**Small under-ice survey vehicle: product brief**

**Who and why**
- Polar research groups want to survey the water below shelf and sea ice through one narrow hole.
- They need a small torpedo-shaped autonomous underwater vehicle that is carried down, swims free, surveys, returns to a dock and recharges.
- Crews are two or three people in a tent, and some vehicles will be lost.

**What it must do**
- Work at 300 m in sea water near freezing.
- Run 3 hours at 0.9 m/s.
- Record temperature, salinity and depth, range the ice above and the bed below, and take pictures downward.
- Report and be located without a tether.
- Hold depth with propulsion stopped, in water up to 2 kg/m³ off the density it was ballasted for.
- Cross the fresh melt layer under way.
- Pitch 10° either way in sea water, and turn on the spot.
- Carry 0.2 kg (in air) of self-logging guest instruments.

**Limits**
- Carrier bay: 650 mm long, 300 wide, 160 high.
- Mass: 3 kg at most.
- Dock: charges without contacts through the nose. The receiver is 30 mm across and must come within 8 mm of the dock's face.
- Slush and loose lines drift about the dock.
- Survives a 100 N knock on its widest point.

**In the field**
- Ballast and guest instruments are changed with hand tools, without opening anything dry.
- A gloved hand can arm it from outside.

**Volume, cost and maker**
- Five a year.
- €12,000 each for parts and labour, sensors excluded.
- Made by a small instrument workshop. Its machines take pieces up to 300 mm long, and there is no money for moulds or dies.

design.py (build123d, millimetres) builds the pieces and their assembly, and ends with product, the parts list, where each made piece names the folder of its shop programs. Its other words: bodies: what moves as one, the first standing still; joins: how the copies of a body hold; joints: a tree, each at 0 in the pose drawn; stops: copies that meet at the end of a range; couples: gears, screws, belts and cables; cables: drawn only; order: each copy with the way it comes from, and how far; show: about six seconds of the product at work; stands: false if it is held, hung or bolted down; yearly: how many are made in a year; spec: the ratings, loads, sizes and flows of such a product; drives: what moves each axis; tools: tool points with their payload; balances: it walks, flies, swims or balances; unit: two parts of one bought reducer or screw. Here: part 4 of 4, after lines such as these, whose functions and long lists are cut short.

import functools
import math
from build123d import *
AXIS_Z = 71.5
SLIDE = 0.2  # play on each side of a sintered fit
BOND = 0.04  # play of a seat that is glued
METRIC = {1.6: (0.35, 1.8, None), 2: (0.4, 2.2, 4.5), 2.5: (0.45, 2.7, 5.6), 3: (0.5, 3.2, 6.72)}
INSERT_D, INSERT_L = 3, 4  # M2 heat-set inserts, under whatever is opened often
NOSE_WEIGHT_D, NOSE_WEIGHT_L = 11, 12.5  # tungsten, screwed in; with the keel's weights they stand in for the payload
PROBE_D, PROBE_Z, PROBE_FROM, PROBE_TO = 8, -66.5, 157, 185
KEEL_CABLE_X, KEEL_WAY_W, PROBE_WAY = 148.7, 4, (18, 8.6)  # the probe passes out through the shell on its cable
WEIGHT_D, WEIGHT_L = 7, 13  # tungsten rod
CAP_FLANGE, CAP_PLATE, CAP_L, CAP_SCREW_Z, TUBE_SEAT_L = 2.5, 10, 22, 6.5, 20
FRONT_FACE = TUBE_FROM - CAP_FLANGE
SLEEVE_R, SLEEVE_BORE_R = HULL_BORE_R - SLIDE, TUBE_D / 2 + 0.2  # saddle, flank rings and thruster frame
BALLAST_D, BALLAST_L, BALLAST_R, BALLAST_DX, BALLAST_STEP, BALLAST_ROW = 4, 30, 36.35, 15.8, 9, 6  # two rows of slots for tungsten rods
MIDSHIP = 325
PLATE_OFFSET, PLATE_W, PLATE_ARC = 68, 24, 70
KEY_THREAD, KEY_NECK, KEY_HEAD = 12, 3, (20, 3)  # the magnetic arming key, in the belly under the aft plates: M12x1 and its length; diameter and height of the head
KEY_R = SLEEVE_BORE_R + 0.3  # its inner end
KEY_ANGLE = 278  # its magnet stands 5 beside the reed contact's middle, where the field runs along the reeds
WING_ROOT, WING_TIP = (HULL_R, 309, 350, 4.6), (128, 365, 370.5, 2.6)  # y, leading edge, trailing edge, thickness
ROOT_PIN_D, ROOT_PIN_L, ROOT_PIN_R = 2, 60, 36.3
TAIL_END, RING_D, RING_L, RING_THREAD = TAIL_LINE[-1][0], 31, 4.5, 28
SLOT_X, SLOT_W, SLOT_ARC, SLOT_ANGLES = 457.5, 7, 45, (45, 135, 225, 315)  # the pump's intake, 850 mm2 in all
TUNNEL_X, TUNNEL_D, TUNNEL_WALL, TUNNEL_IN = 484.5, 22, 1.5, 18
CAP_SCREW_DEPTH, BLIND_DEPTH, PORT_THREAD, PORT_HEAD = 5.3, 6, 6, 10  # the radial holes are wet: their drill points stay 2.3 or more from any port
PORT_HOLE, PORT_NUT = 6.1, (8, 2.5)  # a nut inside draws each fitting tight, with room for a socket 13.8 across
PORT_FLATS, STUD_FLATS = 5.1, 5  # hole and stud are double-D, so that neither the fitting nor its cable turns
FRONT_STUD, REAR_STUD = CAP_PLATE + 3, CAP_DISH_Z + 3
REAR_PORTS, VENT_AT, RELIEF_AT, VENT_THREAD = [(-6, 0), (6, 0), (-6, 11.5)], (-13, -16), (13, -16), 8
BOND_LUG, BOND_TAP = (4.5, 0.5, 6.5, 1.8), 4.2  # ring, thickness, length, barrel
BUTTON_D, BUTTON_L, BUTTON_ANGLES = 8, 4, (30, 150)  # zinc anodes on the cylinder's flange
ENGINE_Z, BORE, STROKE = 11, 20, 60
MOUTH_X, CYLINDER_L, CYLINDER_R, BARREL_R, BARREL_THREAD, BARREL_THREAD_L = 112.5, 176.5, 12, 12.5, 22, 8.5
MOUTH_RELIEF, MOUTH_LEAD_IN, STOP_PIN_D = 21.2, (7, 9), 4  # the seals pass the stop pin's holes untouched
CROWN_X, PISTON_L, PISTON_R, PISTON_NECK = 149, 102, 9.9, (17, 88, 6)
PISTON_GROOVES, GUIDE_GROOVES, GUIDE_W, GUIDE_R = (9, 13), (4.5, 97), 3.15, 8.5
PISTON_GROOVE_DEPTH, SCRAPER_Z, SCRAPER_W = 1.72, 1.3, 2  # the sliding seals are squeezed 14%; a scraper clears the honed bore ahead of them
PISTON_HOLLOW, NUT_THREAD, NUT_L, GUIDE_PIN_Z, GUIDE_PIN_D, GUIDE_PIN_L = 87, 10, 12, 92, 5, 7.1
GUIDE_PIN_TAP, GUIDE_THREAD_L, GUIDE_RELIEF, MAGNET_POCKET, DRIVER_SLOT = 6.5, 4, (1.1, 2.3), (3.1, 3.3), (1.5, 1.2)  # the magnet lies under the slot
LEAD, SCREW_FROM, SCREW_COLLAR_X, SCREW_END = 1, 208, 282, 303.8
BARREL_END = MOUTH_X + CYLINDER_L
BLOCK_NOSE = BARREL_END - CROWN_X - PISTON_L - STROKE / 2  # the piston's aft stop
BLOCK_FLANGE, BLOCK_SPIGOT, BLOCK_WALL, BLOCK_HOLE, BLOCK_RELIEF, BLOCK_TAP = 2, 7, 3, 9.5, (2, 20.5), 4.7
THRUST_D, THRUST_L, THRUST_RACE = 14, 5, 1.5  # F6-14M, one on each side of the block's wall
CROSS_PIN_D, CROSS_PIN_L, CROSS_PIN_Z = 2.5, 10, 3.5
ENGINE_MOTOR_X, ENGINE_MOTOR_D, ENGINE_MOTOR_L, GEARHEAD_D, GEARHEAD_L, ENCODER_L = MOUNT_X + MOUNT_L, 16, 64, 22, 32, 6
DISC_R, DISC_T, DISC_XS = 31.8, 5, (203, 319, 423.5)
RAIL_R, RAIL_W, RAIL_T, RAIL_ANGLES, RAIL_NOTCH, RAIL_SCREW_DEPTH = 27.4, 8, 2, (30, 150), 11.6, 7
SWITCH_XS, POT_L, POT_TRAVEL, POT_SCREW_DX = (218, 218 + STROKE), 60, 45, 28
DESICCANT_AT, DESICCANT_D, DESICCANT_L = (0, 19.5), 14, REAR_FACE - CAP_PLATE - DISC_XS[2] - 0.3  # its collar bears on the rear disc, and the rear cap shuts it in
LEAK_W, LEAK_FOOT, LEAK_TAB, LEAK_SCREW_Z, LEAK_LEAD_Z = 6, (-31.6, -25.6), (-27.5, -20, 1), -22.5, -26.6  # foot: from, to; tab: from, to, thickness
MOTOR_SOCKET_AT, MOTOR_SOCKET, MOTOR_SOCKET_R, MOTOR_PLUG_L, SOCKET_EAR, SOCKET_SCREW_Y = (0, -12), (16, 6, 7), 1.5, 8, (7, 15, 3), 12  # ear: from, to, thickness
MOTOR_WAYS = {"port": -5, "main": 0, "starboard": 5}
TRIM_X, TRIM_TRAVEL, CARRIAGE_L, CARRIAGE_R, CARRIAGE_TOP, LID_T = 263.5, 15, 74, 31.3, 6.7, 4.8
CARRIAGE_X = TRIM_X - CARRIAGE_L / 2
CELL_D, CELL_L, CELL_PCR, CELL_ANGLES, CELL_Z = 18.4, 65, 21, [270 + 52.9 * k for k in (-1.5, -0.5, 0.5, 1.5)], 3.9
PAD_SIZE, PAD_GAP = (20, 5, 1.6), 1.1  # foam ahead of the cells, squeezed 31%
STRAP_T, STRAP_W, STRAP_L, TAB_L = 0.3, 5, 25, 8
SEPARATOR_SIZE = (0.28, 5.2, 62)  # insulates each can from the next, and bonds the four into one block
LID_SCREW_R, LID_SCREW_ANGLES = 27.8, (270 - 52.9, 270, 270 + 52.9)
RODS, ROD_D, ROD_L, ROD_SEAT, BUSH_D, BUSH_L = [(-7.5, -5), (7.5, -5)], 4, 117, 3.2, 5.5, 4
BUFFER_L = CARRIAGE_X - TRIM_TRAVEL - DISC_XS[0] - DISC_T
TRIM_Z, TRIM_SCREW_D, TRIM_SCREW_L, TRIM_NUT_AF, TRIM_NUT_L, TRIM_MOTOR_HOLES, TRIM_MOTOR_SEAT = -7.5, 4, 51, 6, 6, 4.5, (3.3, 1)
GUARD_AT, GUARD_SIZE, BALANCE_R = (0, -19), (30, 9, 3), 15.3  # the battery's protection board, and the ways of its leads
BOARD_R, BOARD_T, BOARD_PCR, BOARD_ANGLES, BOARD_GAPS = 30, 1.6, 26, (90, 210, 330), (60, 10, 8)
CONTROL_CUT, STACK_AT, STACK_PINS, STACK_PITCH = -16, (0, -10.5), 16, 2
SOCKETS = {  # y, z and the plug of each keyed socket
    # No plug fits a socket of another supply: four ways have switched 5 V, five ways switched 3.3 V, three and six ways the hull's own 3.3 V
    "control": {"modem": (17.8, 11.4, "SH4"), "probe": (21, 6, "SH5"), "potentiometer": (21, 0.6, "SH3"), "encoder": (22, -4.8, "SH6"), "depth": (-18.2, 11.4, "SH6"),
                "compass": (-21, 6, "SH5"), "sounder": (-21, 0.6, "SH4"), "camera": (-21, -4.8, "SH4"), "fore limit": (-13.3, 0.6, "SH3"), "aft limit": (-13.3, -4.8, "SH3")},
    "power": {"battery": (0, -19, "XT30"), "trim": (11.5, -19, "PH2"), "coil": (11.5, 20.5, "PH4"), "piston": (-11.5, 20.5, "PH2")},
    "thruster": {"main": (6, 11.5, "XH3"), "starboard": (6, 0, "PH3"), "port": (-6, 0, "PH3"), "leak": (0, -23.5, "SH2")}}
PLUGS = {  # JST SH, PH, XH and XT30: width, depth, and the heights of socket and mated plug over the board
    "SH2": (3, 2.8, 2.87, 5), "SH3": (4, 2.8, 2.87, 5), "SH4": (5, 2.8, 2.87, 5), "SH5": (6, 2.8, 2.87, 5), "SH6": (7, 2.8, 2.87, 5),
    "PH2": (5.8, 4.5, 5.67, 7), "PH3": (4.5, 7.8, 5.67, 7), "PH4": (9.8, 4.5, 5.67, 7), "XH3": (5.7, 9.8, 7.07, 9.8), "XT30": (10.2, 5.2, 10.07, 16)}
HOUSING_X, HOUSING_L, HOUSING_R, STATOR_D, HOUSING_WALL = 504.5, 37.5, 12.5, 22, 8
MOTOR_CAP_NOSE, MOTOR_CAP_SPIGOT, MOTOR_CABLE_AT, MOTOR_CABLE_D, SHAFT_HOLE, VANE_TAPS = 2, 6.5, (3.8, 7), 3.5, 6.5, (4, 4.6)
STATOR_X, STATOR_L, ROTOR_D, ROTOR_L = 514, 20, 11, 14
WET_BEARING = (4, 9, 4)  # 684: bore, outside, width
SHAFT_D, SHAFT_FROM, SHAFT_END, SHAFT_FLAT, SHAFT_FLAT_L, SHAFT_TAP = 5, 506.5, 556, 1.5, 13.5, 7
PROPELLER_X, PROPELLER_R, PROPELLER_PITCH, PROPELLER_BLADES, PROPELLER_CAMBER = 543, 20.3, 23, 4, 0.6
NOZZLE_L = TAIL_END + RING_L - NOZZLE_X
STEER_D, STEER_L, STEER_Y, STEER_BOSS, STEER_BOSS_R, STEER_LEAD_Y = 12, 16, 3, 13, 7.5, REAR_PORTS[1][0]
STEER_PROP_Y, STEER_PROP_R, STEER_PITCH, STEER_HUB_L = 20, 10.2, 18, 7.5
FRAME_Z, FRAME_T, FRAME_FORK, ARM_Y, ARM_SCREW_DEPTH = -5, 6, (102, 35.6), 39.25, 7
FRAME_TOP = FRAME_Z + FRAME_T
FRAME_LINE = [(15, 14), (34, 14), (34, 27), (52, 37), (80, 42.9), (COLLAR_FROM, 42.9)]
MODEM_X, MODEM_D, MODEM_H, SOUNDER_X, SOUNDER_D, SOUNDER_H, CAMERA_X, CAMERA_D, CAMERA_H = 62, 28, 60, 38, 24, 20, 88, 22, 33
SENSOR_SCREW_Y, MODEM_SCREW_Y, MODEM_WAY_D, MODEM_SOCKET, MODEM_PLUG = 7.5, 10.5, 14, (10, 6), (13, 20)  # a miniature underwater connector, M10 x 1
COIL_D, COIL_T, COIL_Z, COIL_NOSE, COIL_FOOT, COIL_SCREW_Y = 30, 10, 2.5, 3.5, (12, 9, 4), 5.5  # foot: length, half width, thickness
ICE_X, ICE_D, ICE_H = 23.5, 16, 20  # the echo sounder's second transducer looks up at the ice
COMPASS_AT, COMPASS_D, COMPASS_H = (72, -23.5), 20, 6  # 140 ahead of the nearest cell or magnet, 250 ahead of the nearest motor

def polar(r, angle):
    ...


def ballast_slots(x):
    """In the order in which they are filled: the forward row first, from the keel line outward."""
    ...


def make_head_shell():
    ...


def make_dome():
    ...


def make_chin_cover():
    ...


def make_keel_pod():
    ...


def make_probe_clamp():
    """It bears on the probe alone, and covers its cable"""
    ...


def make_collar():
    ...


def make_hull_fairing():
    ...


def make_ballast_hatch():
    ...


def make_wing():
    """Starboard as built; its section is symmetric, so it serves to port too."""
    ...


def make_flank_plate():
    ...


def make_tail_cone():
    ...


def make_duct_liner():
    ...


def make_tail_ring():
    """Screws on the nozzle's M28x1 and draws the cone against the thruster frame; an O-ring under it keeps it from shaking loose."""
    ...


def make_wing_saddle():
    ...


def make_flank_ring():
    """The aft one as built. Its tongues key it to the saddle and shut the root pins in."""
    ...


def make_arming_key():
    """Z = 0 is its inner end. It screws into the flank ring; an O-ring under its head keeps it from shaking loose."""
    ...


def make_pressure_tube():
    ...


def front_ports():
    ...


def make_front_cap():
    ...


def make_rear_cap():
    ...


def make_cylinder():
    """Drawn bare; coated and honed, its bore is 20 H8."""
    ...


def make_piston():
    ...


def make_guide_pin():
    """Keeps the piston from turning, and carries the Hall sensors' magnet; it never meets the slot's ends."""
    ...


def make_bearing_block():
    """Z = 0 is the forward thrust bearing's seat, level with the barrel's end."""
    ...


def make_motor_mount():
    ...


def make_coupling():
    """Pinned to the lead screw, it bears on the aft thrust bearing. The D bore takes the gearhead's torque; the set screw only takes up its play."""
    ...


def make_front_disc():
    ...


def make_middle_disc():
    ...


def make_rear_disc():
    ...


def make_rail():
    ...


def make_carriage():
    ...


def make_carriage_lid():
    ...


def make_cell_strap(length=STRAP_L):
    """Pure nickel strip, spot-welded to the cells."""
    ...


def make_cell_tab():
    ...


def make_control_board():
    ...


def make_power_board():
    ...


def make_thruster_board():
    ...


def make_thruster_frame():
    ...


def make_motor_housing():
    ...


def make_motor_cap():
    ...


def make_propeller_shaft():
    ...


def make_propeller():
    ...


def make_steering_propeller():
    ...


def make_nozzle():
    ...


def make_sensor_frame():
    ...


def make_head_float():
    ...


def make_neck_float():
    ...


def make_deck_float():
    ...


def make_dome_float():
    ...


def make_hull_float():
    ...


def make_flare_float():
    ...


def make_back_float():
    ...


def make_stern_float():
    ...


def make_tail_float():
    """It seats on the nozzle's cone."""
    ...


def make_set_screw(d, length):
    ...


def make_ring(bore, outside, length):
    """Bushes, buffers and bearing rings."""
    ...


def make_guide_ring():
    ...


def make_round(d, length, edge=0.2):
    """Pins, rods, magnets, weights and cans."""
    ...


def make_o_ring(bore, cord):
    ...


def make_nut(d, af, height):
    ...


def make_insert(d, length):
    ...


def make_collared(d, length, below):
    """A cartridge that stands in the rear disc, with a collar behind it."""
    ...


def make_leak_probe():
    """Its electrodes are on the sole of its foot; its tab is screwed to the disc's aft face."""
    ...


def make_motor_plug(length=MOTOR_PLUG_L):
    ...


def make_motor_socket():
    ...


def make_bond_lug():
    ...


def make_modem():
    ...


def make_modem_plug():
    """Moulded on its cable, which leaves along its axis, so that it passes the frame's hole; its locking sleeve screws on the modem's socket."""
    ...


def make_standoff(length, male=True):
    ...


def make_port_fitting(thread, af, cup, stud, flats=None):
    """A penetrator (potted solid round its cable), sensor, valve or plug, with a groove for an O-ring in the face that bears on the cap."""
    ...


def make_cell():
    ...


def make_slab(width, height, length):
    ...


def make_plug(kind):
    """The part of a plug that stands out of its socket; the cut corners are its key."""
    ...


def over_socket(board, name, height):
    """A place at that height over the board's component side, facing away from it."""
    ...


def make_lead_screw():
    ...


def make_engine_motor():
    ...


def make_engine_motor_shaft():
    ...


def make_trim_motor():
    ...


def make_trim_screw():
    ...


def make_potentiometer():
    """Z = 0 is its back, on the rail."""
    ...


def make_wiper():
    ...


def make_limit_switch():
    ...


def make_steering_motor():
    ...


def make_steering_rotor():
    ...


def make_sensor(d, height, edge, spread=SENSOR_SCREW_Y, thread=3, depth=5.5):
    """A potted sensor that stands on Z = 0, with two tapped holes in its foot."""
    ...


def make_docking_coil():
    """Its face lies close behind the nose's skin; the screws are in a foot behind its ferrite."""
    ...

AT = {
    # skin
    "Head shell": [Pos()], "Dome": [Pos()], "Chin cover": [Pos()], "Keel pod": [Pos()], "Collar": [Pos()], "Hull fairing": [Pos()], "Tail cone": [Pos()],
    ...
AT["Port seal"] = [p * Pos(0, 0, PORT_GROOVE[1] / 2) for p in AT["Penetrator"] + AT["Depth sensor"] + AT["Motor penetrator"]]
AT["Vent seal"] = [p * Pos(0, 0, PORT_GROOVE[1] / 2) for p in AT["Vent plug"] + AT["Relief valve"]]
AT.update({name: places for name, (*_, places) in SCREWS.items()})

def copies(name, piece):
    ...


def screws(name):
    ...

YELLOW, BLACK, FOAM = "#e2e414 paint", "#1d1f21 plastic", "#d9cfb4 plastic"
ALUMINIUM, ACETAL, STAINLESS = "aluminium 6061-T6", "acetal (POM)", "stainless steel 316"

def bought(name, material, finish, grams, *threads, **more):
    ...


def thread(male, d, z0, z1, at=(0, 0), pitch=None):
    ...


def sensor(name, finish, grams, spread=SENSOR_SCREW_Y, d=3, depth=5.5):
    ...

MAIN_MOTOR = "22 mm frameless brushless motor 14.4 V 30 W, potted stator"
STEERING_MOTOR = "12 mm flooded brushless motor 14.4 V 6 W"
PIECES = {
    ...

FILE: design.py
    # Each anode sits on a bare spot. The joint faces of tube, caps, cylinder and motor housing are bare too, which bonds them; wet screws go in with PTFE paste.
    "Button anode": bought("zinc disc anode 8 x 4", "zinc", "zinc", 1.2),
    "Anode": bought("zinc disc anode 12 x 5", "zinc", "zinc", 3.7),
    "Main stator": bought(MAIN_MOTOR, "potted copper and steel", "copper", 26),
    "Main rotor": bought(MAIN_MOTOR, "sleeved magnet", "stainless steel", 8),
    "Steering motor": bought(STEERING_MOTOR, STAINLESS, "blackened steel", 7),
    "Steering rotor": bought(STEERING_MOTOR, STAINLESS, "stainless steel", 2.8, thread(True, 2, STEER_PROP_Y - STEER_Y + STEER_HUB_L + 2.2, STEER_PROP_Y - STEER_Y + STEER_HUB_L - 1)),
    "Modem": sensor("potted acoustic modem and positioning transducer 5 V 2 W, with bulkhead socket", "#3a3f45 plastic", 55, MODEM_SCREW_Y),
    "Modem plug": bought("miniature underwater plug, 4 ways, straight, dry-mate, 60 bar", "polyurethane", BLACK, 4, thread(False, MODEM_SOCKET[0], 0, -MODEM_SOCKET[1] - 0.5, pitch=1)),
    "Echo sounder": sensor("potted two-channel echo sounder 5 V 0.5 W", "#27496d plastic", 18),
    "Ice transducer": sensor("potted piezo transducer 500 kHz, on the echo sounder's second channel", "#27496d plastic", 7, COIL_SCREW_Y, 2.5, 7),
    "Compass": sensor("potted three-axis magnetometer sensor 3.3 V, 300 m", "#7d2a2a plastic", 3, depth=4.8),
    "Camera": sensor("sealed camera with lamp 5 V 1 W, 300 m", "black anodised aluminium", 24),
    "Docking coil": bought("potted induction receiver coil with charger 16.8 V 0.8 A and near-field data link, 4 Mbit/s serial", "polyurethane", "#7a4a21 plastic", 20),
    "CT probe": bought("conductivity and temperature sensor probe 3.3 V, on a moulded cable", "titanium grade 2", "#565c5e plastic", 4),
    "Trim weight": bought("tungsten weight 7 x 13", "tungsten", "steel", 9.6),
    "Nose weight": bought("tungsten weight 11 x 12.5, bored 2.2", "tungsten", "steel", 22),
    "Ballast rod": bought("tungsten rod 4 x 30", "tungsten", "steel", 7.3),
}
PIECES["Cylinder"]["threads"] = [thread(False, BARREL_THREAD, CYLINDER_L, CYLINDER_L - BARREL_THREAD_L, pitch=1)]
PIECES["Bearing block"]["threads"] = [thread(True, BARREL_THREAD, -BLOCK_NOSE, -BLOCK_RELIEF[0], pitch=1)]
PIECES["Piston"]["threads"] = [{"male": False, "d": 3, "pitch": 0.5, "from": [-PISTON_R, 0, GUIDE_PIN_Z], "to": [GUIDE_PIN_TAP - PISTON_R, 0, GUIDE_PIN_Z]}]
PIECES["Guide pin"]["threads"] = [thread(True, 3, -GUIDE_THREAD_L, -GUIDE_RELIEF[0])]
PIECES["Arming key"]["threads"] = [thread(True, KEY_THREAD, 0, KEY_NECK, pitch=1)]
PIECES["Flank ring"]["threads"] = [{"male": False, "d": KEY_THREAD, "pitch": 1, "from": [PLATE_OFFSET, *polar(KEY_R + KEY_NECK, KEY_ANGLE)], "to": [PLATE_OFFSET, *polar(SLEEVE_BORE_R, KEY_ANGLE)]}]
PIECES["Nozzle"]["threads"] = [thread(True, RING_THREAD, NOZZLE_L, NOZZLE_L - RING_L - 1.5, pitch=1)]
PIECES["Tail ring"]["threads"] = [thread(False, RING_THREAD, 0, RING_L, pitch=1)]
PIECES["Modem"]["threads"].append(thread(True, MODEM_SOCKET[0], 0, -MODEM_SOCKET[1], pitch=1))


def named(name, *numbers):
    return [f"{name}-{k}" for k in numbers or range(1, len(AT[name]) + 1)]


def every(*names):
    return [copy for name in names for copy in named(name)]


def each_to(kind, name, *others):
    """Joins each copy of a piece to the next of the others, in turn."""
    return [[copy, others[k % len(others)], kind] for k, copy in enumerate(named(name))]


def point(x, y=0, z=0):
    return [round(v, 2) for v in (x, y, z + AXIS_Z)]


def way(vector):
    return [round(v, 4) + 0.0 for v in vector]


FORE, AFT, PORT, STARBOARD, UNDER, OVER = [-1, 0, 0], [1, 0, 0], [0, -1, 0], [0, 1, 0], [0, 0, -1], [0, 0, 1]

JOINS = [
    # epoxy
    *each_to("glue", "Key magnet", "Arming key-1"), *each_to("glue", "Limit magnet", "Guide pin-1"),
    # One hard bed is injected at each wing root. It fills both slots, the gap between saddle and fairing round them, and the wells of the root screws.
    *each_to("glue", "Wing", "Wing saddle-1"), *each_to("glue", "Wing", "Hull fairing-1"), *each_to("glue", "Wing saddle", "Hull fairing-1"),
    *each_to("glue", "Back float", "Wing saddle-1", "Wing saddle-1", *named("Flank ring")),
    *each_to("glue", "Main stator", "Motor housing-1"), *each_to("glue", "Lead sleeve", "Motor cap-1"),
    *each_to("glue", "Bush", "Carriage-1", "Carriage-1", "Carriage lid-1", "Carriage lid-1"),  # cured on the rods, which line them up
    # adhesive tape
    *each_to("glue", "Cell separator", *named("Cell", 1, 2, 3)), *each_to("glue", "Cell separator", *named("Cell", 2, 3, 4)),
    *each_to("glue", "Battery guard", "Carriage lid-1"), *each_to("glue", "Cell pad", "Carriage-1"),
    # retaining compound
    *each_to("glue", "Main rotor", "Propeller shaft-1"), *each_to("glue", "Wet bearing inner", "Propeller shaft-1"),
    *each_to("glue", "Wet bearing outer", "Motor cap-1", "Motor housing-1"),
    *each_to("glue", "Lead nut", "Piston-1"), *each_to("glue", "Guide pin", "Piston-1"), *each_to("glue", "Bearing block", "Cylinder-1"),
    *each_to("glue", "Set screw M3x4", "Coupling-1"),
    *each_to("glue", "Mount screw", "Bearing block-1"), *each_to("glue", "Gearhead screw", "Engine motor-1"), *each_to("glue", "Trim motor screw", "Trim motor-1"),
    *each_to("glue", "Propeller screw", "Propeller shaft-1"), *each_to("glue", "Propeller nut", *named("Steering rotor")),
    *each_to("glue", "Vane screw", *["Motor cap-1"] * 3, *["Motor housing-1"] * 3),
    # inserts are set with heat
    *each_to("press", "Hatch insert", "Wing saddle-1"),
    *each_to("press", "Keel insert", "Head shell-1"), *each_to("press", "Nose insert", "Chin cover-1"),
    *each_to("press", "Cross pin", "Coupling-1"), *each_to("clamp", "CT probe", "Probe clamp-1"),
    *each_to("press", "Buffer", *named("Guide rod")), *each_to("clamp", "Steering motor", "Thruster frame-1"),
    *each_to("weld", "Cell strap", *named("Cell", 1, 2, 3)), *each_to("weld", "Cell strap", *named("Cell", 2, 3, 4)), *each_to("weld", "Cell tab", *named("Cell", 1, 4)),
    *each_to("solder", "Long stack connector", "Power board-1"), *each_to("solder", "Short stack connector", "Thruster board-1"),
]


def put(copies_, side=None, travel=30):
    return {"put": every(copies_) if isinstance(copies_, str) else copies_, **({"from": side, "travel": travel} if side else {})}


def along_own_axis(name, *numbers, travel=30):
    """Screws and fittings go in along their own Z; those that share a direction share a step."""
    steps = {}
    for copy in named(name, *numbers):
        place = AT[name][int(copy.rpartition("-")[2]) - 1]
        steps.setdefault(tuple(way(place.z_axis.direction)), []).append(copy)
    return [put(copies_, list(side), travel) for side, copies_ in steps.items()]


def group(name, side, travel, *steps):
    return [{"group": name, "steps": list(steps)}, put(["@" + name], side, travel)]


def outward(angle):
    return way((0, *polar(1, angle)))


ORDER = [
    # Each wet unit comes with its penetrator potted on its cable, and loose crimp contacts on the end; the main stator's lead passes the motor cap first.
    # Contacts and stud go through the cap's hole, whose flats hold the stud while a slotted socket tightens the nut, and then the contacts click into their plug; they unlatch again.
    # The head's sensors hang on their cables until their frame is there.
    # buoyancy engine on the front cap
    put("Front cap"), put(named("Hull seal", 1), AFT), put(named("Hull seal", 2), AFT),
    put(named("Port seal")[:7], FORE), put(every("Penetrator", "Depth sensor"), FORE), put(named("Port nut")[:7], AFT),
    *group("cylinder", FORE, 125, put("Cylinder"), put("Cylinder seal", AFT, 110)), put("Flange screw", FORE, 75),
    put("Button anode", FORE, 75), put("Button screw", FORE, 75),
    put("Standoff 12", AFT, 110), *group("front disc", AFT, 100, put("Front disc"), put(named("Leak probe", 1), AFT), put(named("Leak screw", 1), AFT)),
    put("Post screw", AFT, 100),
    *group("piston", FORE, 195, put("Piston"), put(named("Piston seal", 2), FORE), put(named("Piston seal", 1), FORE), put(named("Guide ring", 1), FORE),
           put("Scraper", FORE), put(named("Guide ring", 2), AFT), put(every("Lead nut", "Lead screw"), AFT, 50)),
    put("Stop pin", OVER), *group("guide pin", PORT, 30, put("Guide pin"), put("Limit magnet", PORT)),
    put(named("Thrust bearing shaft ring", 1) + named("Thrust bearing housing ring", 1), AFT), put("Bearing block", AFT),
    put(named("Thrust bearing shaft ring", 2) + named("Thrust bearing housing ring", 2), AFT), put("Coupling", AFT), put("Cross pin", OVER),
    *group("engine motor", AFT, 30, put("Motor mount"), put(every("Engine motor", "Engine motor shaft"), AFT), put("Gearhead screw", FORE)),
    *along_own_axis("Mount screw"), put("Set screw M3x4", OVER),
    # trim mass
    put("Guide rod", AFT, 170), put(named("Buffer", 1, 2), AFT, 170),
    *group("battery", AFT, 150, put("Carriage"), put(named("Bush", 1, 2), FORE), put("Trim nut", AFT), put("Cell pad", AFT, 75),
           *group("cell pack", AFT, 75, put(named("Cell", 1)),
                  *[put([copy], outward(a + 90)) for a, *pair in zip(LID_SCREW_ANGLES, named("Cell separator"), named("Cell", 2, 3, 4)) for copy in pair],
                  put(named("Cell strap", 1, 3), FORE), put(named("Cell strap", 2) + named("Cell tab"), AFT)),
           *group("lid", AFT, 30, put("Carriage lid"), put(named("Bush", 3, 4), AFT), put("Battery guard", AFT)), put("Lid screw", AFT)),
    put(named("Buffer", 3, 4), AFT, 60),
    *group("trim drive", AFT, 110, put("Middle disc"), put(every("Trim motor", "Trim screw"), AFT, 60), put("Trim motor screw", FORE, 60),
           put("Standoff 60", AFT, 60), put("Pillar screw", FORE)),
    # boards and chassis
    *group("control board", AFT, 30, put("Control board"), put(every("Plug SH3", "Plug SH4", "Plug SH5", "Plug SH6"), FORE, 10)), put("Standoff 10", AFT),
    *group("power board", AFT, 30, put("Power board"), put("Long stack connector", FORE), put(every("Plug PH2", "Plug PH4", "Plug XT30"), FORE, 10)), put("Standoff 8", AFT),
    *group("thruster board", AFT, 30, put("Thruster board"), put("Short stack connector", FORE)), put("Board screw", AFT), put(every("Plug SH2", "Plug PH3", "Plug XH3"), AFT, 10),
    *group("starboard rail", outward(RAIL_ANGLES[0]), 30, put(named("Rail", 1)), put(every("Potentiometer", "Wiper"), outward(RAIL_ANGLES[0] + 180)),
           *along_own_axis("Sender screw", 1, 2)),
    *group("port rail", outward(RAIL_ANGLES[1]), 30, put(named("Rail", 2)), put("Limit switch", outward(RAIL_ANGLES[1] + 180)), *along_own_axis("Sender screw", 3, 4)),
    *along_own_axis("Rail screw", 1, 2, 4, 5),
    *group("rear disc", AFT, 30, put("Rear disc"), put("Motor socket", FORE), put("Socket screw", AFT), put(named("Desiccant") + named("Leak probe", 2), AFT),
           put(named("Leak screw", 2), AFT)), *along_own_axis("Rail screw", 3, 6),
    put("Pressure tube", AFT, 270), put("Collar", FORE, 95), *along_own_axis("Collar screw"),
    # sensors
    *group("sensors", FORE, 80, put("Sensor frame"), put(every("Echo sounder", "Camera", "Compass"), UNDER), put("Sensor screw", OVER), put("Docking coil", FORE),
           put("Ice transducer", OVER), put("Coil screw", UNDER), put("Deck float", OVER)), put("Arm screw", AFT),
    # fairing and wings
    *group("fairing", AFT, 280, put("Hull fairing"), *group("saddle", AFT, 160, put("Wing saddle"), put(named("Back float", 1, 2), OVER), put("Hatch insert", UNDER)),
           put(named("Wing", 1), STARBOARD), put(named("Wing", 2), PORT), put("Root pin", AFT, 150),
           *group("forward ring", FORE, 110, put(named("Flank ring", 1)), put(named("Back float", 3), OVER)), put("Flare float", FORE, 60),
           *group("aft ring", AFT, 90, put(named("Flank ring", 2)), put(named("Back float", 4), OVER)),
           *along_own_axis("Saddle screw"), *along_own_axis("Root screw"),
           put(named("Flank plate", 1, 3), STARBOARD), put(named("Flank plate", 2, 4), PORT), *along_own_axis("Plate screw")),
    *along_own_axis("Belly screw"), put("Hull float", AFT, 60),
    # thrusters and rear cap are one unit, which is plugged in and shuts the pressure hull
    put("Motor plug", AFT),
    *group("thrusters", AFT, 40, put("Thruster frame"),
           *[step for k, side in ((1, STARBOARD), (2, PORT)) for step in (put(named("Steering motor", k) + named("Steering rotor", k), side, 45),
                                                                         put(named("Steering propeller", k), side), put(named("Propeller nut", k), side))],
           put("Clamp screw", UNDER, 45),
           *group("main motor", AFT, 50, put("Motor housing"), put(named("Wet bearing outer", 2) + named("Wet bearing inner", 2), FORE, 40), put("Main stator", FORE, 35),
                  *group("rotor", FORE, 55, put("Propeller shaft"), put("Main rotor", FORE)),
                  *group("motor cap", FORE, 20, put("Motor cap"), put("Lead sleeve", FORE), put(named("Wet bearing outer", 1) + named("Wet bearing inner", 1), AFT),
                         put(named("Bond lug", 1), FORE), put(named("Bond screw", 1), FORE))),
           *along_own_axis("Vane screw", 1, 2, 3), put("Propeller", AFT), put("Propeller screw", AFT), put("Nozzle", AFT, 45), *along_own_axis("Vane screw", 4, 5, 6),
           *group("rear cap", FORE, 45, put("Rear cap"), put(named("Hull seal", 3), FORE), put(named("Hull seal", 4), FORE), put(named("Port seal")[7:] + named("Vent seal"), AFT),
                  put(every("Motor penetrator", "Vent plug", "Relief valve", "Anode"), AFT), put("Anode screw", AFT), put(named("Bond lug", 2), AFT), put(named("Bond screw", 2), AFT)),
           put("Cage screw", AFT, 140), put(named("Port nut")[7:], FORE)),
    *along_own_axis("Skirt screw"), *[put([copy], outward(a)) for copy, a in zip(named("Stern float"), SLOT_ANGLES)], put("Tail float", AFT, 90),
    put("Tail cone", AFT, 155), put("Ring lock", AFT), put("Tail ring", AFT),
    put(named("Duct liner", 1), STARBOARD), put(named("Duct liner", 2), PORT), *along_own_axis("Liner screw"),
    # head
    put("Head float", UNDER, 45), put("Neck float", OVER, 45),
    *group("head shell", FORE, 185, put("Head shell"), put("Keel insert", UNDER)), *along_own_axis("Head screw"), put("Frame screw", UNDER, 45),
    # The modem's lead is drawn up through frame and deck by its slack, and its sleeve is screwed on over the head, in the open
    *group("modem", OVER, 60, put("Modem"), put("Modem plug", UNDER, 10)), put("Modem screw", UNDER, 50),
    put("Dome float", OVER, 40), put("Float screw", OVER, 65), put("Dome", OVER, 50), put("Dome screw", UNDER, 90),
    *group("chin", UNDER, 40, put("Chin cover"), put("Nose insert", OVER), put("Nose weight", OVER), put("Weight screw", OVER)), *along_own_axis("Chin screw"),
    # keel and ballast
    *group("keel", UNDER, 20, put("Keel pod"), put("CT probe", STARBOARD), put("Probe clamp", STARBOARD), put("Probe screw", STARBOARD), put("Trim weight", OVER)),
    put("Keel screw", UNDER), *[put([copy], way(slot.z_axis.direction)) for copy, slot in zip(named("Ballast rod"), ballast_slots(MIDSHIP))],
    put("Ballast hatch", UNDER), put("Hatch screw", UNDER),
    *group("arming key", outward(KEY_ANGLE), 20, put("Arming key"), put("Key magnet", outward(KEY_ANGLE + 180)),
           put("Key lock", outward(KEY_ANGLE + 180))),
]

BEND = 3.2  # least radius of a lead, in diameters
RISER_X = FRONT_FACE + FRONT_STUD + 2 * BEND
RISERS = [[(13, -4), (13.8, 11)], [(15.9, 11)], [(18, 4.5), (18, 12)]]  # between barrel and post, from the lowest port up
LANES, RAIL_LANES = [(10.8, 23.4), (12.9, 22.8), (14.9, 21.9), (16.7, 20.6)], [(17.8, 23), (15.8, 24.6)]  # y, z along the top of the chassis
LEAK_LANE_R, LEAK_LANE_ANGLE, BOARD_GAP = 27.6, 64, (21.4, 19.9)  # round the wall of the front cap's pocket; past the boards, beside a rail


def route(d, corners):
    """Points and directions of straight runs from corner to corner, with round bends."""
    corners = [Vector(*corner) for corner in corners]
    runs = [(b - a).normalized() for a, b in zip(corners, corners[1:])]
    through = [(corners[0], runs[0])]
    for corner, before, after in zip(corners[1:], runs, runs[1:]):
        tangent = BEND * d * math.tan(math.radians(before.get_angle(after) / 2))
        through += [(corner - before * tangent, before), (corner + after * tangent, after)]
    return through + [(corners[-1], runs[-1])]


def lead(d, colour, through, body="hull"):
    return {"d": d, "finish": f"{colour} rubber", "through": [[body, point(*at), way(run)] for at, run in through]}


def cable(d, colour, *corners, body="hull"):
    return lead(d, colour, route(d, corners), body)


def wires(d, colours, *corners):
    """A bundle of wires that keep their places in it round the bends."""
    spread = d / 2 / math.sin(math.pi / len(colours)) + 0.02
    through = route(d + spread / BEND, corners)
    across, sections = through[0][1].cross(Vector(*OVER)), []
    for (_, before), (at, run) in zip(through[:1] + through, through):
        if before.get_angle(run) > 0.01:
            across = across.rotate(Axis((0, 0, 0), before.cross(run)), before.get_angle(run))
        sections.append(Plane(at, across, run))
    return [lead(d, colour, [(s.from_local_coords((*polar(spread, 360 * k / len(colours)), 0)), s.z_dir) for s in sections]) for k, colour in enumerate(colours)]


def plug(board, name):
    return tuple(over_socket(board, name, PLUGS[SOCKETS[board][name][2]][3]).position)


def port(k, x):
    return x, *front_ports()[k]


def to_socket(lane, x, board, name):
    """Leaves its lane at x."""
    end = plug(board, name)
    return [(x, *lane), (x + 12, *end[1:]), end]


def from_port(k, x, board, name):
    """From a front port up round the barrel, and aft along the top of the chassis."""
    side, rank = (1, 2 - k) if k < 3 else (-1, k - 3)
    lane = side * LANES[rank + 1][0], LANES[rank + 1][1]
    return [port(k, RISER_X), *[(RISER_X, side * y, z) for y, z in RISERS[rank]], (RISER_X, *lane), *to_socket(lane, x, board, name)]


def depth_lead():
    """It rises ahead of the thicker cables."""
    x, lane = RISER_X - 1.9, (-LANES[0][0], LANES[0][1])
    return cable(1.4, "grey", port(6, FRONT_FACE + FRONT_STUD - 0.1), port(6, x), (x, -13.4, 2), (x, -13.4, 15), (x, *lane), *to_socket(lane, 363, "control", "depth"))


def leak_leads():
    """From the forward probe to the aft one, and on to the thruster board."""
    fore, rear, lane = DISC_XS[0] - 3.8, DISC_XS[2] - 4.5, polar(LEAK_LANE_R, LEAK_LANE_ANGLE)
    return [cable(1.2, "grey", (DISC_XS[0] + SLIDE, 0, LEAK_LEAD_Z), (fore, 0, LEAK_LEAD_Z), *[(fore, *polar(LEAK_LANE_R, a)) for a in range(-75, 50, 15)], (fore, *lane),
                  (366, *lane), (378, *BOARD_GAP), (rear, *BOARD_GAP), (rear, 17, 11), (rear, 19, -16), (rear, 10, LEAK_LEAD_Z), (rear, 1.5, LEAK_LEAD_Z), (DISC_XS[2] + SLIDE, 1.5, LEAK_LEAD_Z)),
            cable(1.2, "grey", (DISC_XS[2] + SLIDE, -1.5, LEAK_LEAD_Z), (rear, -1.5, LEAK_LEAD_Z), (414, *plug("thruster", "leak")[1:]), plug("thruster", "leak"))]


def bond_wire():
    motor, cap = ((lug * Pos(0, BOND_LUG[2], BOND_LUG[3] / 2)).position for lug in AT["Bond lug"])
    return cable(1, "green", motor, (motor.X, motor.Y, cap.Z), (cap.X, motor.Y, cap.Z), cap)


def from_rail(k, x, lane, leave, name):
    at = polar(RAIL_R - 2.2, RAIL_ANGLES[k])
    lane = math.copysign(lane[0], at[0]), lane[1]
    return cable(1.4, "grey", (x, *at), (x + 4, *at), (x + 16, *lane), *to_socket(lane, leave, "control", name))


def pack_lead(d, colour, x, at, guard_y):
    """From the cells through the lid to the protection board's edge."""
    turn_x = CARRIAGE_X + CARRIAGE_L - 0.7
    return cable(d, colour, (x, *at), (turn_x, *at), (turn_x, math.copysign(guard_y, at[0]), GUARD_AT[1] + GUARD_SIZE[1] / 2), body="battery")


def battery_lead(colour, side):
    """It hangs in a coil behind the middle disc, which takes up the carriage's travel."""
    end_x, _, z = plug("power", "battery")
    y, loop_x, r = side * 2.5, DISC_XS[1] + DISC_T + 34, 8
    return {"d": 1.8, "finish": f"{colour} rubber", "through": [
        ["battery", point(CARRIAGE_X + CARRIAGE_L, y, z), AFT], ["battery", point(DISC_XS[1] + DISC_T + TRIM_TRAVEL, y, z), AFT],
        ["hull", point(loop_x, y + side, z), AFT], ["hull", point(loop_x + r, y + 2 * side, z + r), OVER], ["hull", point(loop_x, y + 3 * side, z + 2 * r), FORE],
        ["hull", point(loop_x - r, y + 4 * side, z + r), UNDER], ["hull", point(loop_x, y + 5 * side, z), AFT], ["hull", point(end_x, y, z), AFT]]}


def motor_lead(name, d, corners, loop):
    """Three phases. A loop of 0.1 m lies in the rear cap, so that the thrusters can be laid aside and the plug reached; a short harness goes on from its socket to the board."""
    end, contacts = plug("thruster", name), (MOTOR_WAYS[name], MOTOR_SOCKET_AT[1])
    top, turn = DISC_XS[2] + MOTOR_SOCKET[2] + MOTOR_PLUG_L, (BEND + 1.05) * d
    return [*wires(d, PHASES, *corners, (loop[0][0], *corners[-1][1:]), *loop, (loop[-1][0], *contacts), (top, *contacts)),
            *wires(d, PHASES, (DISC_XS[2], *contacts), (DISC_XS[2] - turn, *contacts), (end[0] + turn, *end[1:]), end)]


STEERING_LOOP = [(431, 24, 0), (431.5, 24, -12), (432.5, 12, -12), (433.5, 12, -2), (434.5, 24, -2), (435, 24, -9), (435, 14, -9), (442.2, 14, -9)]
MAIN_LOOP = [(431, 23, 11), (431, 23, 2.5), (431, -23, 2.5), (432, -23, 11), (433.7, 0, 11), (433.7, 0, -1), (442.7, 0, -3)]
PAIR, PHASES = ("red", "black"), ("red", "yellow", "blue")
STRAP_X, TAB_X, MOTOR_END = CARRIAGE_X + CELL_Z, CARRIAGE_X + CELL_Z + CELL_L + STRAP_T, ENGINE_MOTOR_X + ENGINE_MOTOR_L
KEEL_LANE_Z = -41.8
CABLES = [
    cable(2, "black", (FRAME_LINE[0][0], 10.5, -7), (24, 10.5, -7), (44, 20.5, -7), (110, 20.5, -7), port(0, 155), *from_port(0, 360, "power", "coil")),
    cable(2, "black", (MODEM_X, 0, FRAME_TOP - MODEM_PLUG[1]), (MODEM_X, 0, -28), (94, 26, -28), (94, 29, -14), (79, 29, -14), port(1, 79),  # this bight lets the modem lift 60
          *from_port(1, 360, "control", "modem")),
    cable(2, "black", (PROBE_FROM, 0, PROBE_Z), (KEEL_CABLE_X, 0, PROBE_Z), (KEEL_CABLE_X, 0, KEEL_LANE_Z), (132, 5.6, KEEL_LANE_Z), (98.8, 7.5, KEEL_LANE_Z), port(2, 99.2),
          *from_port(2, 350, "control", "probe")),
    cable(2, "black", port(3, CAMERA_X + 9.3), *from_port(3, 349, "control", "camera")),
    cable(2, "black", (SOUNDER_X + 9, -8, -13), port(4, 60), *from_port(4, 354, "control", "sounder")),
    cable(1.4, "black", (ICE_X, -ICE_D / 2, 4), (ICE_X, -17, 4), (ICE_X, -17, -14), (SOUNDER_X - 7.8, -9.1, -14)),
    cable(2, "black", (COMPASS_AT[0] + COMPASS_D / 2, COMPASS_AT[1], -8), (88, COMPASS_AT[1], -8), (98, -20.5, -8), (110, -20.5, -8), port(5, 155), *from_port(5, 359, "control", "compass")),
    depth_lead(),
    from_rail(0, TRIM_X + POT_L / 2, RAIL_LANES[0], 328, "potentiometer"),
    from_rail(1, SWITCH_XS[0] + 4, RAIL_LANES[1], 334, "fore limit"),
    from_rail(1, SWITCH_XS[1] + 4, RAIL_LANES[0], 328, "aft limit"),
    cable(1.4, "grey", (MOTOR_END - 4, 5.5, ENGINE_Z - 5.1), (365, *plug("control", "encoder")[1:]), plug("control", "encoder")),
    *wires(1.1, PAIR, (MOTOR_END - 7, -5.2, ENGINE_Z + 6.1), (MOTOR_END, *plug("power", "piston")[1:]), plug("power", "piston")),
    *wires(1, PAIR, (DISC_XS[1] + DISC_T + 22, 5, TRIM_Z), (351, 11.5, -11), (360, *plug("power", "trim")[1:]), plug("power", "trim")),
    battery_lead("red", -1), battery_lead("black", 1),
    *[pack_lead(1.3, colour, TAB_X, polar(CELL_PCR, a), 14) for colour, a in zip(PAIR, CELL_ANGLES[::3])],
    *[pack_lead(0.8, "white", STRAP_X, polar(BALANCE_R + 0.7, a), 11.7) for a in LID_SCREW_ANGLES[::2]],
    cable(0.8, "white", (TAB_X, *GUARD_AT), (CARRIAGE_X + CARRIAGE_L - GUARD_SIZE[2], *GUARD_AT), body="battery"),
    *leak_leads(), bond_wire(),
    *[wire for name, side in (("starboard", 1), ("port", -1))
      for wire in motor_lead(name, 0.9, [(TUNNEL_X - STEER_D / 2, side * STEER_LEAD_Y, 0)], [(x, side * y, z) for x, y, z in STEERING_LOOP])],
    *motor_lead("main", 1.1, [(STATOR_X, *MOTOR_CABLE_AT), (500.3, *MOTOR_CABLE_AT), (491.5, 6, 16), (477.5, 6, 16), (471, 6, 11.5)], MAIN_LOOP),  # AWG 22, over the cross tunnel
]


if __name__ == "__main__":
    assembly = Compound(children=[
        *copies("Head shell", make_head_shell()),  # Head shell
        *copies("Dome", make_dome()),  # Dome
        *copies("Chin cover", make_chin_cover()),  # Chin cover
        *copies("Keel pod", make_keel_pod()),  # Keel pod
        *copies("Probe clamp", make_probe_clamp()),  # Probe clamp
        *copies("Collar", make_collar()),  # Collar
        *copies("Hull fairing", make_hull_fairing()),  # Hull fairing
        *copies("Ballast hatch", make_ballast_hatch()),  # Ballast hatch
        *copies("Tail cone", make_tail_cone()),  # Tail cone
        *copies("Wing", make_wing()),  # Wing
        *copies("Duct liner", make_duct_liner()),  # Duct liner
        *copies("Flank plate", make_flank_plate()),  # Flank plate
        *copies("Tail ring", make_tail_ring()),  # Tail ring
        *copies("Ring lock", make_o_ring(RING_THREAD, 1)),  # Ring lock
        *copies("Wing saddle", make_wing_saddle()),  # Wing saddle
        *copies("Flank ring", make_flank_ring()),  # Flank ring
        *copies("Root pin", make_round(ROOT_PIN_D, ROOT_PIN_L)),  # Root pin
        *copies("Arming key", make_arming_key()),  # Arming key
        *copies("Key magnet", make_round(6, 3)),  # Key magnet
        *copies("Key lock", make_o_ring(KEY_THREAD, 1)),  # Key lock
        *copies("Hatch insert", make_insert(2, INSERT_L)),  # Hatch insert
        *copies("Keel insert", make_insert(2, INSERT_L)),  # Keel insert
        *copies("Nose insert", make_insert(2, INSERT_L)),  # Nose insert
        *copies("Pressure tube", make_pressure_tube()),  # Pressure tube
        *copies("Front cap", make_front_cap()),  # Front cap
        *copies("Rear cap", make_rear_cap()),  # Rear cap
        *copies("Hull seal", make_o_ring(60, 2.5)),  # Hull seal

        *copies("Penetrator", make_port_fitting(PORT_THREAD, 8, PORT_HEAD / 2, FRONT_STUD, STUD_FLATS)),  # Penetrator
        *copies("Motor penetrator", make_port_fitting(PORT_THREAD, 8, PORT_HEAD / 2, REAR_STUD, STUD_FLATS)),  # Motor penetrator
        *copies("Port nut", make_nut(PORT_THREAD, *PORT_NUT)),  # Port nut
        *copies("Depth sensor", make_port_fitting(PORT_THREAD, 8, 6, FRONT_STUD, STUD_FLATS)),  # Depth sensor
        *copies("Vent plug", make_port_fitting(VENT_THREAD, 11, 1, REAR_STUD)),  # Vent plug
        *copies("Relief valve", make_port_fitting(VENT_THREAD, 11, 7, REAR_STUD)),  # Relief valve
        *copies("Anode", make_ring(3.2, 12, 5)),  # Anode
        *copies("Button anode", make_ring(3.2, BUTTON_D, BUTTON_L)),  # Button anode
        *copies("Bond lug", make_bond_lug()),  # Bond lug
        *copies("Cylinder", make_cylinder()),  # Cylinder
        *copies("Cylinder seal", make_o_ring(22.5, 2)),  # Cylinder seal
        *copies("Piston", make_piston()),  # Piston
        *copies("Piston seal", make_o_ring(16.5, 2)),  # Piston seal
        *copies("Guide ring", make_guide_ring()),  # Guide ring
        *copies("Scraper", make_ring(2 * GUIDE_R, BORE, SCRAPER_W - 0.1)),  # Scraper
        *copies("Lead nut", make_ring(6, NUT_THREAD, NUT_L)),  # Lead nut
        *copies("Lead screw", make_lead_screw()),  # Lead screw
        *copies("Stop pin", make_round(STOP_PIN_D, 2 * CYLINDER_R, 0.4)),  # Stop pin
        *copies("Guide pin", make_guide_pin()),  # Guide pin
        *copies("Limit magnet", make_round(3, 2)),  # Limit magnet
        *copies("Thrust bearing shaft ring", make_ring(6, THRUST_D - 0.2, THRUST_L - THRUST_RACE)),  # Thrust bearing shaft ring
        *copies("Thrust bearing housing ring", make_ring(6.2, THRUST_D, THRUST_RACE)),  # Thrust bearing housing ring
        *copies("Bearing block", make_bearing_block()),  # Bearing block
        *copies("Coupling", make_coupling()),  # Coupling
        *copies("Motor mount", make_motor_mount()),  # Motor mount
        *copies("Engine motor", make_engine_motor()),  # Engine motor
        *copies("Engine motor shaft", make_engine_motor_shaft()),  # Engine motor shaft
        *copies("Cross pin", make_round(CROSS_PIN_D, CROSS_PIN_L)),  # Cross pin
        *copies("Set screw M3x4", make_set_screw(3, 4)),  # Set screw M3x4
        *copies("Front disc", make_front_disc()),  # Front disc
        *copies("Middle disc", make_middle_disc()),  # Middle disc
        *copies("Rear disc", make_rear_disc()),  # Rear disc
        *copies("Rail", make_rail()),  # Rail
        *copies("Standoff 12", make_standoff(DISC_XS[0] - FRONT_FACE - CAP_PLATE)),  # Standoff 12
        *copies("Standoff 60", make_standoff(BOARD_GAPS[0], male=False)),  # Standoff 60
        *copies("Standoff 10", make_standoff(BOARD_GAPS[1])),  # Standoff 10
        *copies("Standoff 8", make_standoff(BOARD_GAPS[2])),  # Standoff 8
        *copies("Control board", make_control_board()),  # Control board
        *copies("Power board", make_power_board()),  # Power board
        *copies("Thruster board", make_thruster_board()),  # Thruster board
        *copies("Long stack connector", make_slab(STACK_PINS * STACK_PITCH, 2 * STACK_PITCH, BOARD_GAPS[1])),  # Long stack connector
        *copies("Short stack connector", make_slab(STACK_PINS * STACK_PITCH, 2 * STACK_PITCH, BOARD_GAPS[2])),  # Short stack connector
        *copies("Plug SH2", make_plug("SH2")),  # Plug SH2
        *copies("Plug SH3", make_plug("SH3")),  # Plug SH3
        *copies("Plug SH4", make_plug("SH4")),  # Plug SH4
        *copies("Plug SH5", make_plug("SH5")),  # Plug SH5
        *copies("Plug SH6", make_plug("SH6")),  # Plug SH6
        *copies("Plug PH2", make_plug("PH2")),  # Plug PH2
        *copies("Plug PH3", make_plug("PH3")),  # Plug PH3
        *copies("Plug PH4", make_plug("PH4")),  # Plug PH4
        *copies("Plug XH3", make_plug("XH3")),  # Plug XH3
        *copies("Plug XT30", make_plug("XT30")),  # Plug XT30
        *copies("Limit switch", make_limit_switch()),  # Limit switch
        *copies("Potentiometer", make_potentiometer()),  # Potentiometer
        *copies("Wiper", make_wiper()),  # Wiper
        *copies("Desiccant", make_collared(DESICCANT_D, DESICCANT_L, 3)),  # Desiccant
        *copies("Leak probe", make_leak_probe()),  # Leak probe
        *copies("Motor socket", make_motor_socket()),  # Motor socket
        *copies("Motor plug", make_motor_plug()),  # Motor plug
        *copies("Guide rod", make_round(ROD_D, ROD_L)),  # Guide rod
        *copies("Buffer", make_ring(ROD_D - 0.4, 7, BUFFER_L)),  # Buffer
        *copies("Carriage", make_carriage()),  # Carriage
        *copies("Carriage lid", make_carriage_lid()),  # Carriage lid
        *copies("Bush", make_ring(ROD_D + 0.06, BUSH_D, BUSH_L)),  # Bush
        *copies("Cell", make_cell()),  # Cell
        *copies("Cell strap", make_cell_strap()),  # Cell strap
        *copies("Cell pad", make_slab(*PAD_SIZE)),  # Cell pad
        *copies("Cell separator", make_slab(*SEPARATOR_SIZE)),  # Cell separator
        *copies("Cell tab", make_cell_tab()),  # Cell tab
        *copies("Battery guard", make_slab(*GUARD_SIZE)),  # Battery guard
        *copies("Trim nut", make_nut(TRIM_SCREW_D, TRIM_NUT_AF, TRIM_NUT_L)),  # Trim nut
        *copies("Trim motor", make_trim_motor()),  # Trim motor
        *copies("Trim screw", make_trim_screw()),  # Trim screw
        *copies("Thruster frame", make_thruster_frame()),  # Thruster frame
        *copies("Motor housing", make_motor_housing()),  # Motor housing
        *copies("Motor cap", make_motor_cap()),  # Motor cap
        *copies("Main stator", make_ring(ROTOR_D + 0.7, STATOR_D - BOND, STATOR_L)),  # Main stator
        *copies("Lead sleeve", make_ring(2.55, MOTOR_CABLE_D, MOTOR_CAP_NOSE + MOTOR_CAP_SPIGOT)),  # Lead sleeve
        *copies("Main rotor", make_ring(SHAFT_D + BOND, ROTOR_D, ROTOR_L)),  # Main rotor
        *copies("Propeller shaft", make_propeller_shaft()),  # Propeller shaft
        *copies("Propeller", make_propeller()),  # Propeller
        *copies("Nozzle", make_nozzle()),  # Nozzle
        *copies("Wet bearing outer", make_ring(5.7, *WET_BEARING[1:])),  # Wet bearing outer
        *copies("Wet bearing inner", make_ring(WET_BEARING[0], 5.6, WET_BEARING[2])),  # Wet bearing inner
        *copies("Steering motor", make_steering_motor()),  # Steering motor
        *copies("Steering rotor", make_steering_rotor()),  # Steering rotor
        *copies("Steering propeller", make_steering_propeller()),  # Steering propeller
        *copies("Propeller nut", make_nut(2, 4, 1.6)),  # Propeller nut
        *copies("Sensor frame", make_sensor_frame()),  # Sensor frame
        *copies("Modem", make_modem()),  # Modem
        *copies("Modem plug", make_modem_plug()),  # Modem plug
        *copies("Compass", make_sensor(COMPASS_D, COMPASS_H, 0.5, depth=4.8)),  # Compass
        *copies("Ice transducer", make_sensor(ICE_D, ICE_H, 1, COIL_SCREW_Y, 2.5, 7)),  # Ice transducer
        *copies("Echo sounder", make_sensor(SOUNDER_D, SOUNDER_H, 2)),  # Echo sounder
        *copies("Camera", make_sensor(CAMERA_D, CAMERA_H, 1)),  # Camera
        *copies("Docking coil", make_docking_coil()),  # Docking coil
        *copies("CT probe", make_round(PROBE_D, PROBE_TO - PROBE_FROM, 0.6)),  # CT probe
        *copies("Head float", make_head_float()),  # Head float
        *copies("Neck float", make_neck_float()),  # Neck float
        *copies("Deck float", make_deck_float()),  # Deck float
        *copies("Dome float", make_dome_float()),  # Dome float
        *copies("Flare float", make_flare_float()),  # Flare float
        *copies("Hull float", make_hull_float()),  # Hull float
        *copies("Tail float", make_tail_float()),  # Tail float
        *copies("Back float", make_back_float()),  # Back float
        *copies("Stern float", make_stern_float()),  # Stern float
        *copies("Trim weight", make_round(WEIGHT_D, WEIGHT_L)),  # Trim weight
        *copies("Nose weight", make_ring(METRIC[2][1], NOSE_WEIGHT_D, NOSE_WEIGHT_L)),  # Nose weight
        *copies("Ballast rod", make_round(BALLAST_D, BALLAST_L)),  # Ballast rod
        *copies("Port seal", make_o_ring(PORT_THREAD, 1)),  # Port seal
        *copies("Vent seal", make_o_ring(VENT_THREAD, 1)),  # Vent seal
        *screws("Flange screw"),  # Flange screw
        *screws("Post screw"),  # Post screw
        *screws("Anode screw"),  # Anode screw
        *screws("Modem screw"),  # Modem screw
        *screws("Float screw"),  # Float screw
        *screws("Board screw"),  # Board screw
        *screws("Arm screw"),  # Arm screw
        *screws("Coil screw"),  # Coil screw
        *screws("Mount screw"),  # Mount screw
        *screws("Gearhead screw"),  # Gearhead screw
        *screws("Frame screw"),  # Frame screw
        *screws("Propeller screw"),  # Propeller screw
        *screws("Trim motor screw"),  # Trim motor screw
        *screws("Collar screw"),  # Collar screw
        *screws("Skirt screw"),  # Skirt screw
        *screws("Sensor screw"),  # Sensor screw
        *screws("Pillar screw"),  # Pillar screw
        *screws("Vane screw"),  # Vane screw
        *screws("Rail screw"),  # Rail screw
        *screws("Sender screw"),  # Sender screw
        *screws("Saddle screw"),  # Saddle screw
        *screws("Head screw"),  # Head screw
        *screws("Chin screw"),  # Chin screw
        *screws("Dome screw"),  # Dome screw
        *screws("Keel screw"),  # Keel screw
        *screws("Lid screw"),  # Lid screw
        *screws("Clamp screw"),  # Clamp screw
        *screws("Root screw"),  # Root screw
        *screws("Plate screw"),  # Plate screw
        *screws("Belly screw"),  # Belly screw
        *screws("Liner screw"),  # Liner screw
        *screws("Button screw"),  # Button screw
        *screws("Cage screw"),  # Cage screw
        *screws("Weight screw"),  # Weight screw
        *screws("Hatch screw"),  # Hatch screw
        *screws("Probe screw"),  # Probe screw
        *screws("Leak screw"),  # Leak screw
        *screws("Socket screw"),  # Socket screw
        *screws("Bond screw"),  # Bond screw
    ])

STEERING_SIDES = {"starboard": 1, "port": 2}

product = {
    "name": "TRIPLE nanoAUV, an under-ice autonomous underwater vehicle",
    "yearly": 5,
    "pieces": PIECES,
    "bodies": {
        "hull": ["Pressure tube-1"],
        "piston": every("Piston", "Piston seal", "Guide ring", "Scraper", "Lead nut", "Guide pin", "Limit magnet"),
        "piston screw": every("Lead screw", "Thrust bearing shaft ring", "Coupling", "Cross pin", "Set screw M3x4", "Engine motor shaft"),
        "battery": every("Carriage", "Carriage lid", "Bush", "Cell", "Cell strap", "Cell tab", "Cell pad", "Cell separator", "Battery guard", "Trim nut", "Wiper", "Lid screw"),
        "trim screw": every("Trim screw"),
        "propeller": every("Propeller shaft", "Main rotor", "Wet bearing inner", "Propeller", "Propeller screw"),
        **{f"{side} propeller": named("Steering rotor", k) + named("Steering propeller", k) + named("Propeller nut", k) for side, k in STEERING_SIDES.items()},
    },
    "joins": JOINS,
    "joints": [
        {"name": "buoyancy", "type": "slide", "on": "hull", "moves": "piston", "at": point(CROWN_X, 0, ENGINE_Z), "axis": AFT, "range": [-STROKE / 2, STROKE / 2]},
        {"name": "piston screw", "type": "hinge", "on": "hull", "moves": "piston screw", "at": point(BARREL_END, 0, ENGINE_Z), "axis": AFT},
        {"name": "trim", "type": "slide", "on": "hull", "moves": "battery", "at": point(TRIM_X, 0, TRIM_Z), "axis": AFT, "range": [-TRIM_TRAVEL, TRIM_TRAVEL]},
        {"name": "trim screw", "type": "hinge", "on": "hull", "moves": "trim screw", "at": point(DISC_XS[1] + DISC_T, 0, TRIM_Z), "axis": AFT},
        {"name": "propeller", "type": "hinge", "on": "hull", "moves": "propeller", "at": point(PROPELLER_X), "axis": FORE},  # right-handed: positive drives ahead
        *[{"name": f"{side} steering", "type": "hinge", "on": "hull", "moves": f"{side} propeller", "at": point(TUNNEL_X, axis[1] * STEER_PROP_Y), "axis": axis}
          for side, axis in zip(STEERING_SIDES, (STARBOARD, PORT))],
    ],
    "stops": [
        {"joint": "buoyancy", "at": -STROKE / 2, "between": ["Piston-1", "Stop pin-1"]},
        {"joint": "buoyancy", "at": STROKE / 2, "between": ["Piston-1", "Bearing block-1"]},
        {"joint": "trim", "at": -TRIM_TRAVEL, "between": ["Carriage-1", "Buffer-1"]},
        {"joint": "trim", "at": TRIM_TRAVEL, "between": ["Carriage lid-1", "Buffer-3"]},
    ],
    "couples": [
        {"follows": "piston screw", "drive": "buoyancy", "ratio": -360 / LEAD, "between": ["Lead screw-1", "Lead nut-1"], "unit": True},
        {"follows": "trim screw", "drive": "trim", "ratio": -360 / LEAD, "between": ["Trim screw-1", "Trim nut-1"]},
    ],
    "drives": [
        # At 300 m the sea and the seals ask 1050 N. With friction 0.15 the screw takes 0.71 N m for 1200 N; the current limit gives 0.83 N m.
        {"joint": "buoyancy", "by": ["Engine motor-1", "Engine motor shaft-1"], "rated": 1200, "peak": 1400, "speed": 0.7},
        {"joint": "trim", "by": ["Trim motor-1", "Trim screw-1"], "rated": 10, "peak": 30, "speed": 3},
        {"joint": "propeller", "by": ["Main stator-1", "Main rotor-1"], "rated": 0.04, "peak": 0.05, "speed": 30000},
        *[{"joint": f"{side} steering", "by": named("Steering motor", k) + named("Steering rotor", k), "rated": 0.004, "peak": 0.006, "speed": 48000}
          for side, k in STEERING_SIDES.items()],
    ],
    # The payload is weighed in air, and takes the place of ballast. As dense as aluminium it weighs 124 g in the sea: nose weights, keel weights and two rods
    # come out, and the battery stands 1 aft. As potted sensors it weighs 97 g: the nose weights and two rods come out, and the battery stands 7 forward.
    "tools": [{"on": "Sensor frame-1", "at": point(CAMERA_X, 0, FRAME_Z), "payload_kg": 0.2}],
    # Rails. VBAT: four 18650 cells, 14.4 V, 10 A fuse, through the protection board and the battery lead to the power board.
    #   VDRIVE: VBAT behind the drive switch, which the arming key's reed contact and the watchdog must both hold on; 6 A peak.
    #   +5V: step-down converter on the power board, 2 A. +3V3: regulator on the control board, 0.3 A. Both pass through the stack connectors.
    #   The pack is welded, and its XT30 plug fits one way only; reversed, it would blow the fuse through the surge diode.
    #   Charge: docking coil, 16.8 V 0.8 A, front port 1, through a diode into VBAT. The same cable carries the dock's link: logs out, missions and firmware in.
    # Motors. Main, 1.7 A rms and 3 A peak: DRV10983 on the thruster board, 3 A XH plug, AWG 22, rear port 3. Steering, 0.6 A each: a DRV10983 each, rear
    #   ports 1 and 2. All nine wires pass the one motor plug on the rear disc. The steering pair works in series, in one tunnel.
    #   The controller writes each driver's motor constants through an I2C switch, and reads speed and stall from its FG line.
    #   Piston, limited to 0.58 A, and trim, to 0.2 A: a DRV8871 each on the power board, red and black leads. No brakes: both lead screws lock themselves.
    # Sensors, to the control board. Modem, camera and echo sounder (with its ice transducer): 5 V and serial, front ports 2, 4 and 5. CT probe and compass:
    #   3.3 V and an I2C bus each, front ports 3 and 6. Each of these five is fed by a current-limiting switch. Depth sensor: 3.3 V and the hull's own I2C.
    #   Piston encoder, two Hall limit switches and trim potentiometer: 3.3 V, grey leads. Two leak probes in parallel: by the thruster board.
    "cables": CABLES,
    "order": ORDER,
    "show": [
        {"move": {"buoyancy": STROKE / 2, "trim": -TRIM_TRAVEL, "propeller": 720}, "seconds": 1.5},
        {"move": {"propeller": 1800, "starboard steering": 1080, "port steering": -1080}, "seconds": 1.5, "steady": True},
        {"move": {"buoyancy": -STROKE / 2, "trim": TRIM_TRAVEL, "propeller": 3240, "starboard steering": 0, "port steering": 0}, "seconds": 2},
        {"move": {"buoyancy": 0, "trim": 0, "propeller": 3600}, "seconds": 1},
    ],
    "balances": True,
    "stands": False,
    "spec": {
        "size": [TAIL_END + RING_L, 2 * WING_TIP[0], None],
        "grams": 2500,
        "volts": 14.4, "watts": 55, "ip": 68,  # only the pressure tube is dry; the skin floods
        "run_hours": 3,  # at 13 W and 0.9 m/s
        # the sea on the piston at 300 m; a short knock on a wing tip, four times the vehicle's weight
        "loads": [{"on": "Piston-1", "newtons": 1050, "way": AFT}, {"on": "Wing-1", "newtons": 100, "way": UNDER, "at": point(sum(WING_TIP[1:3]) / 2, WING_TIP[0])}],
    },
}
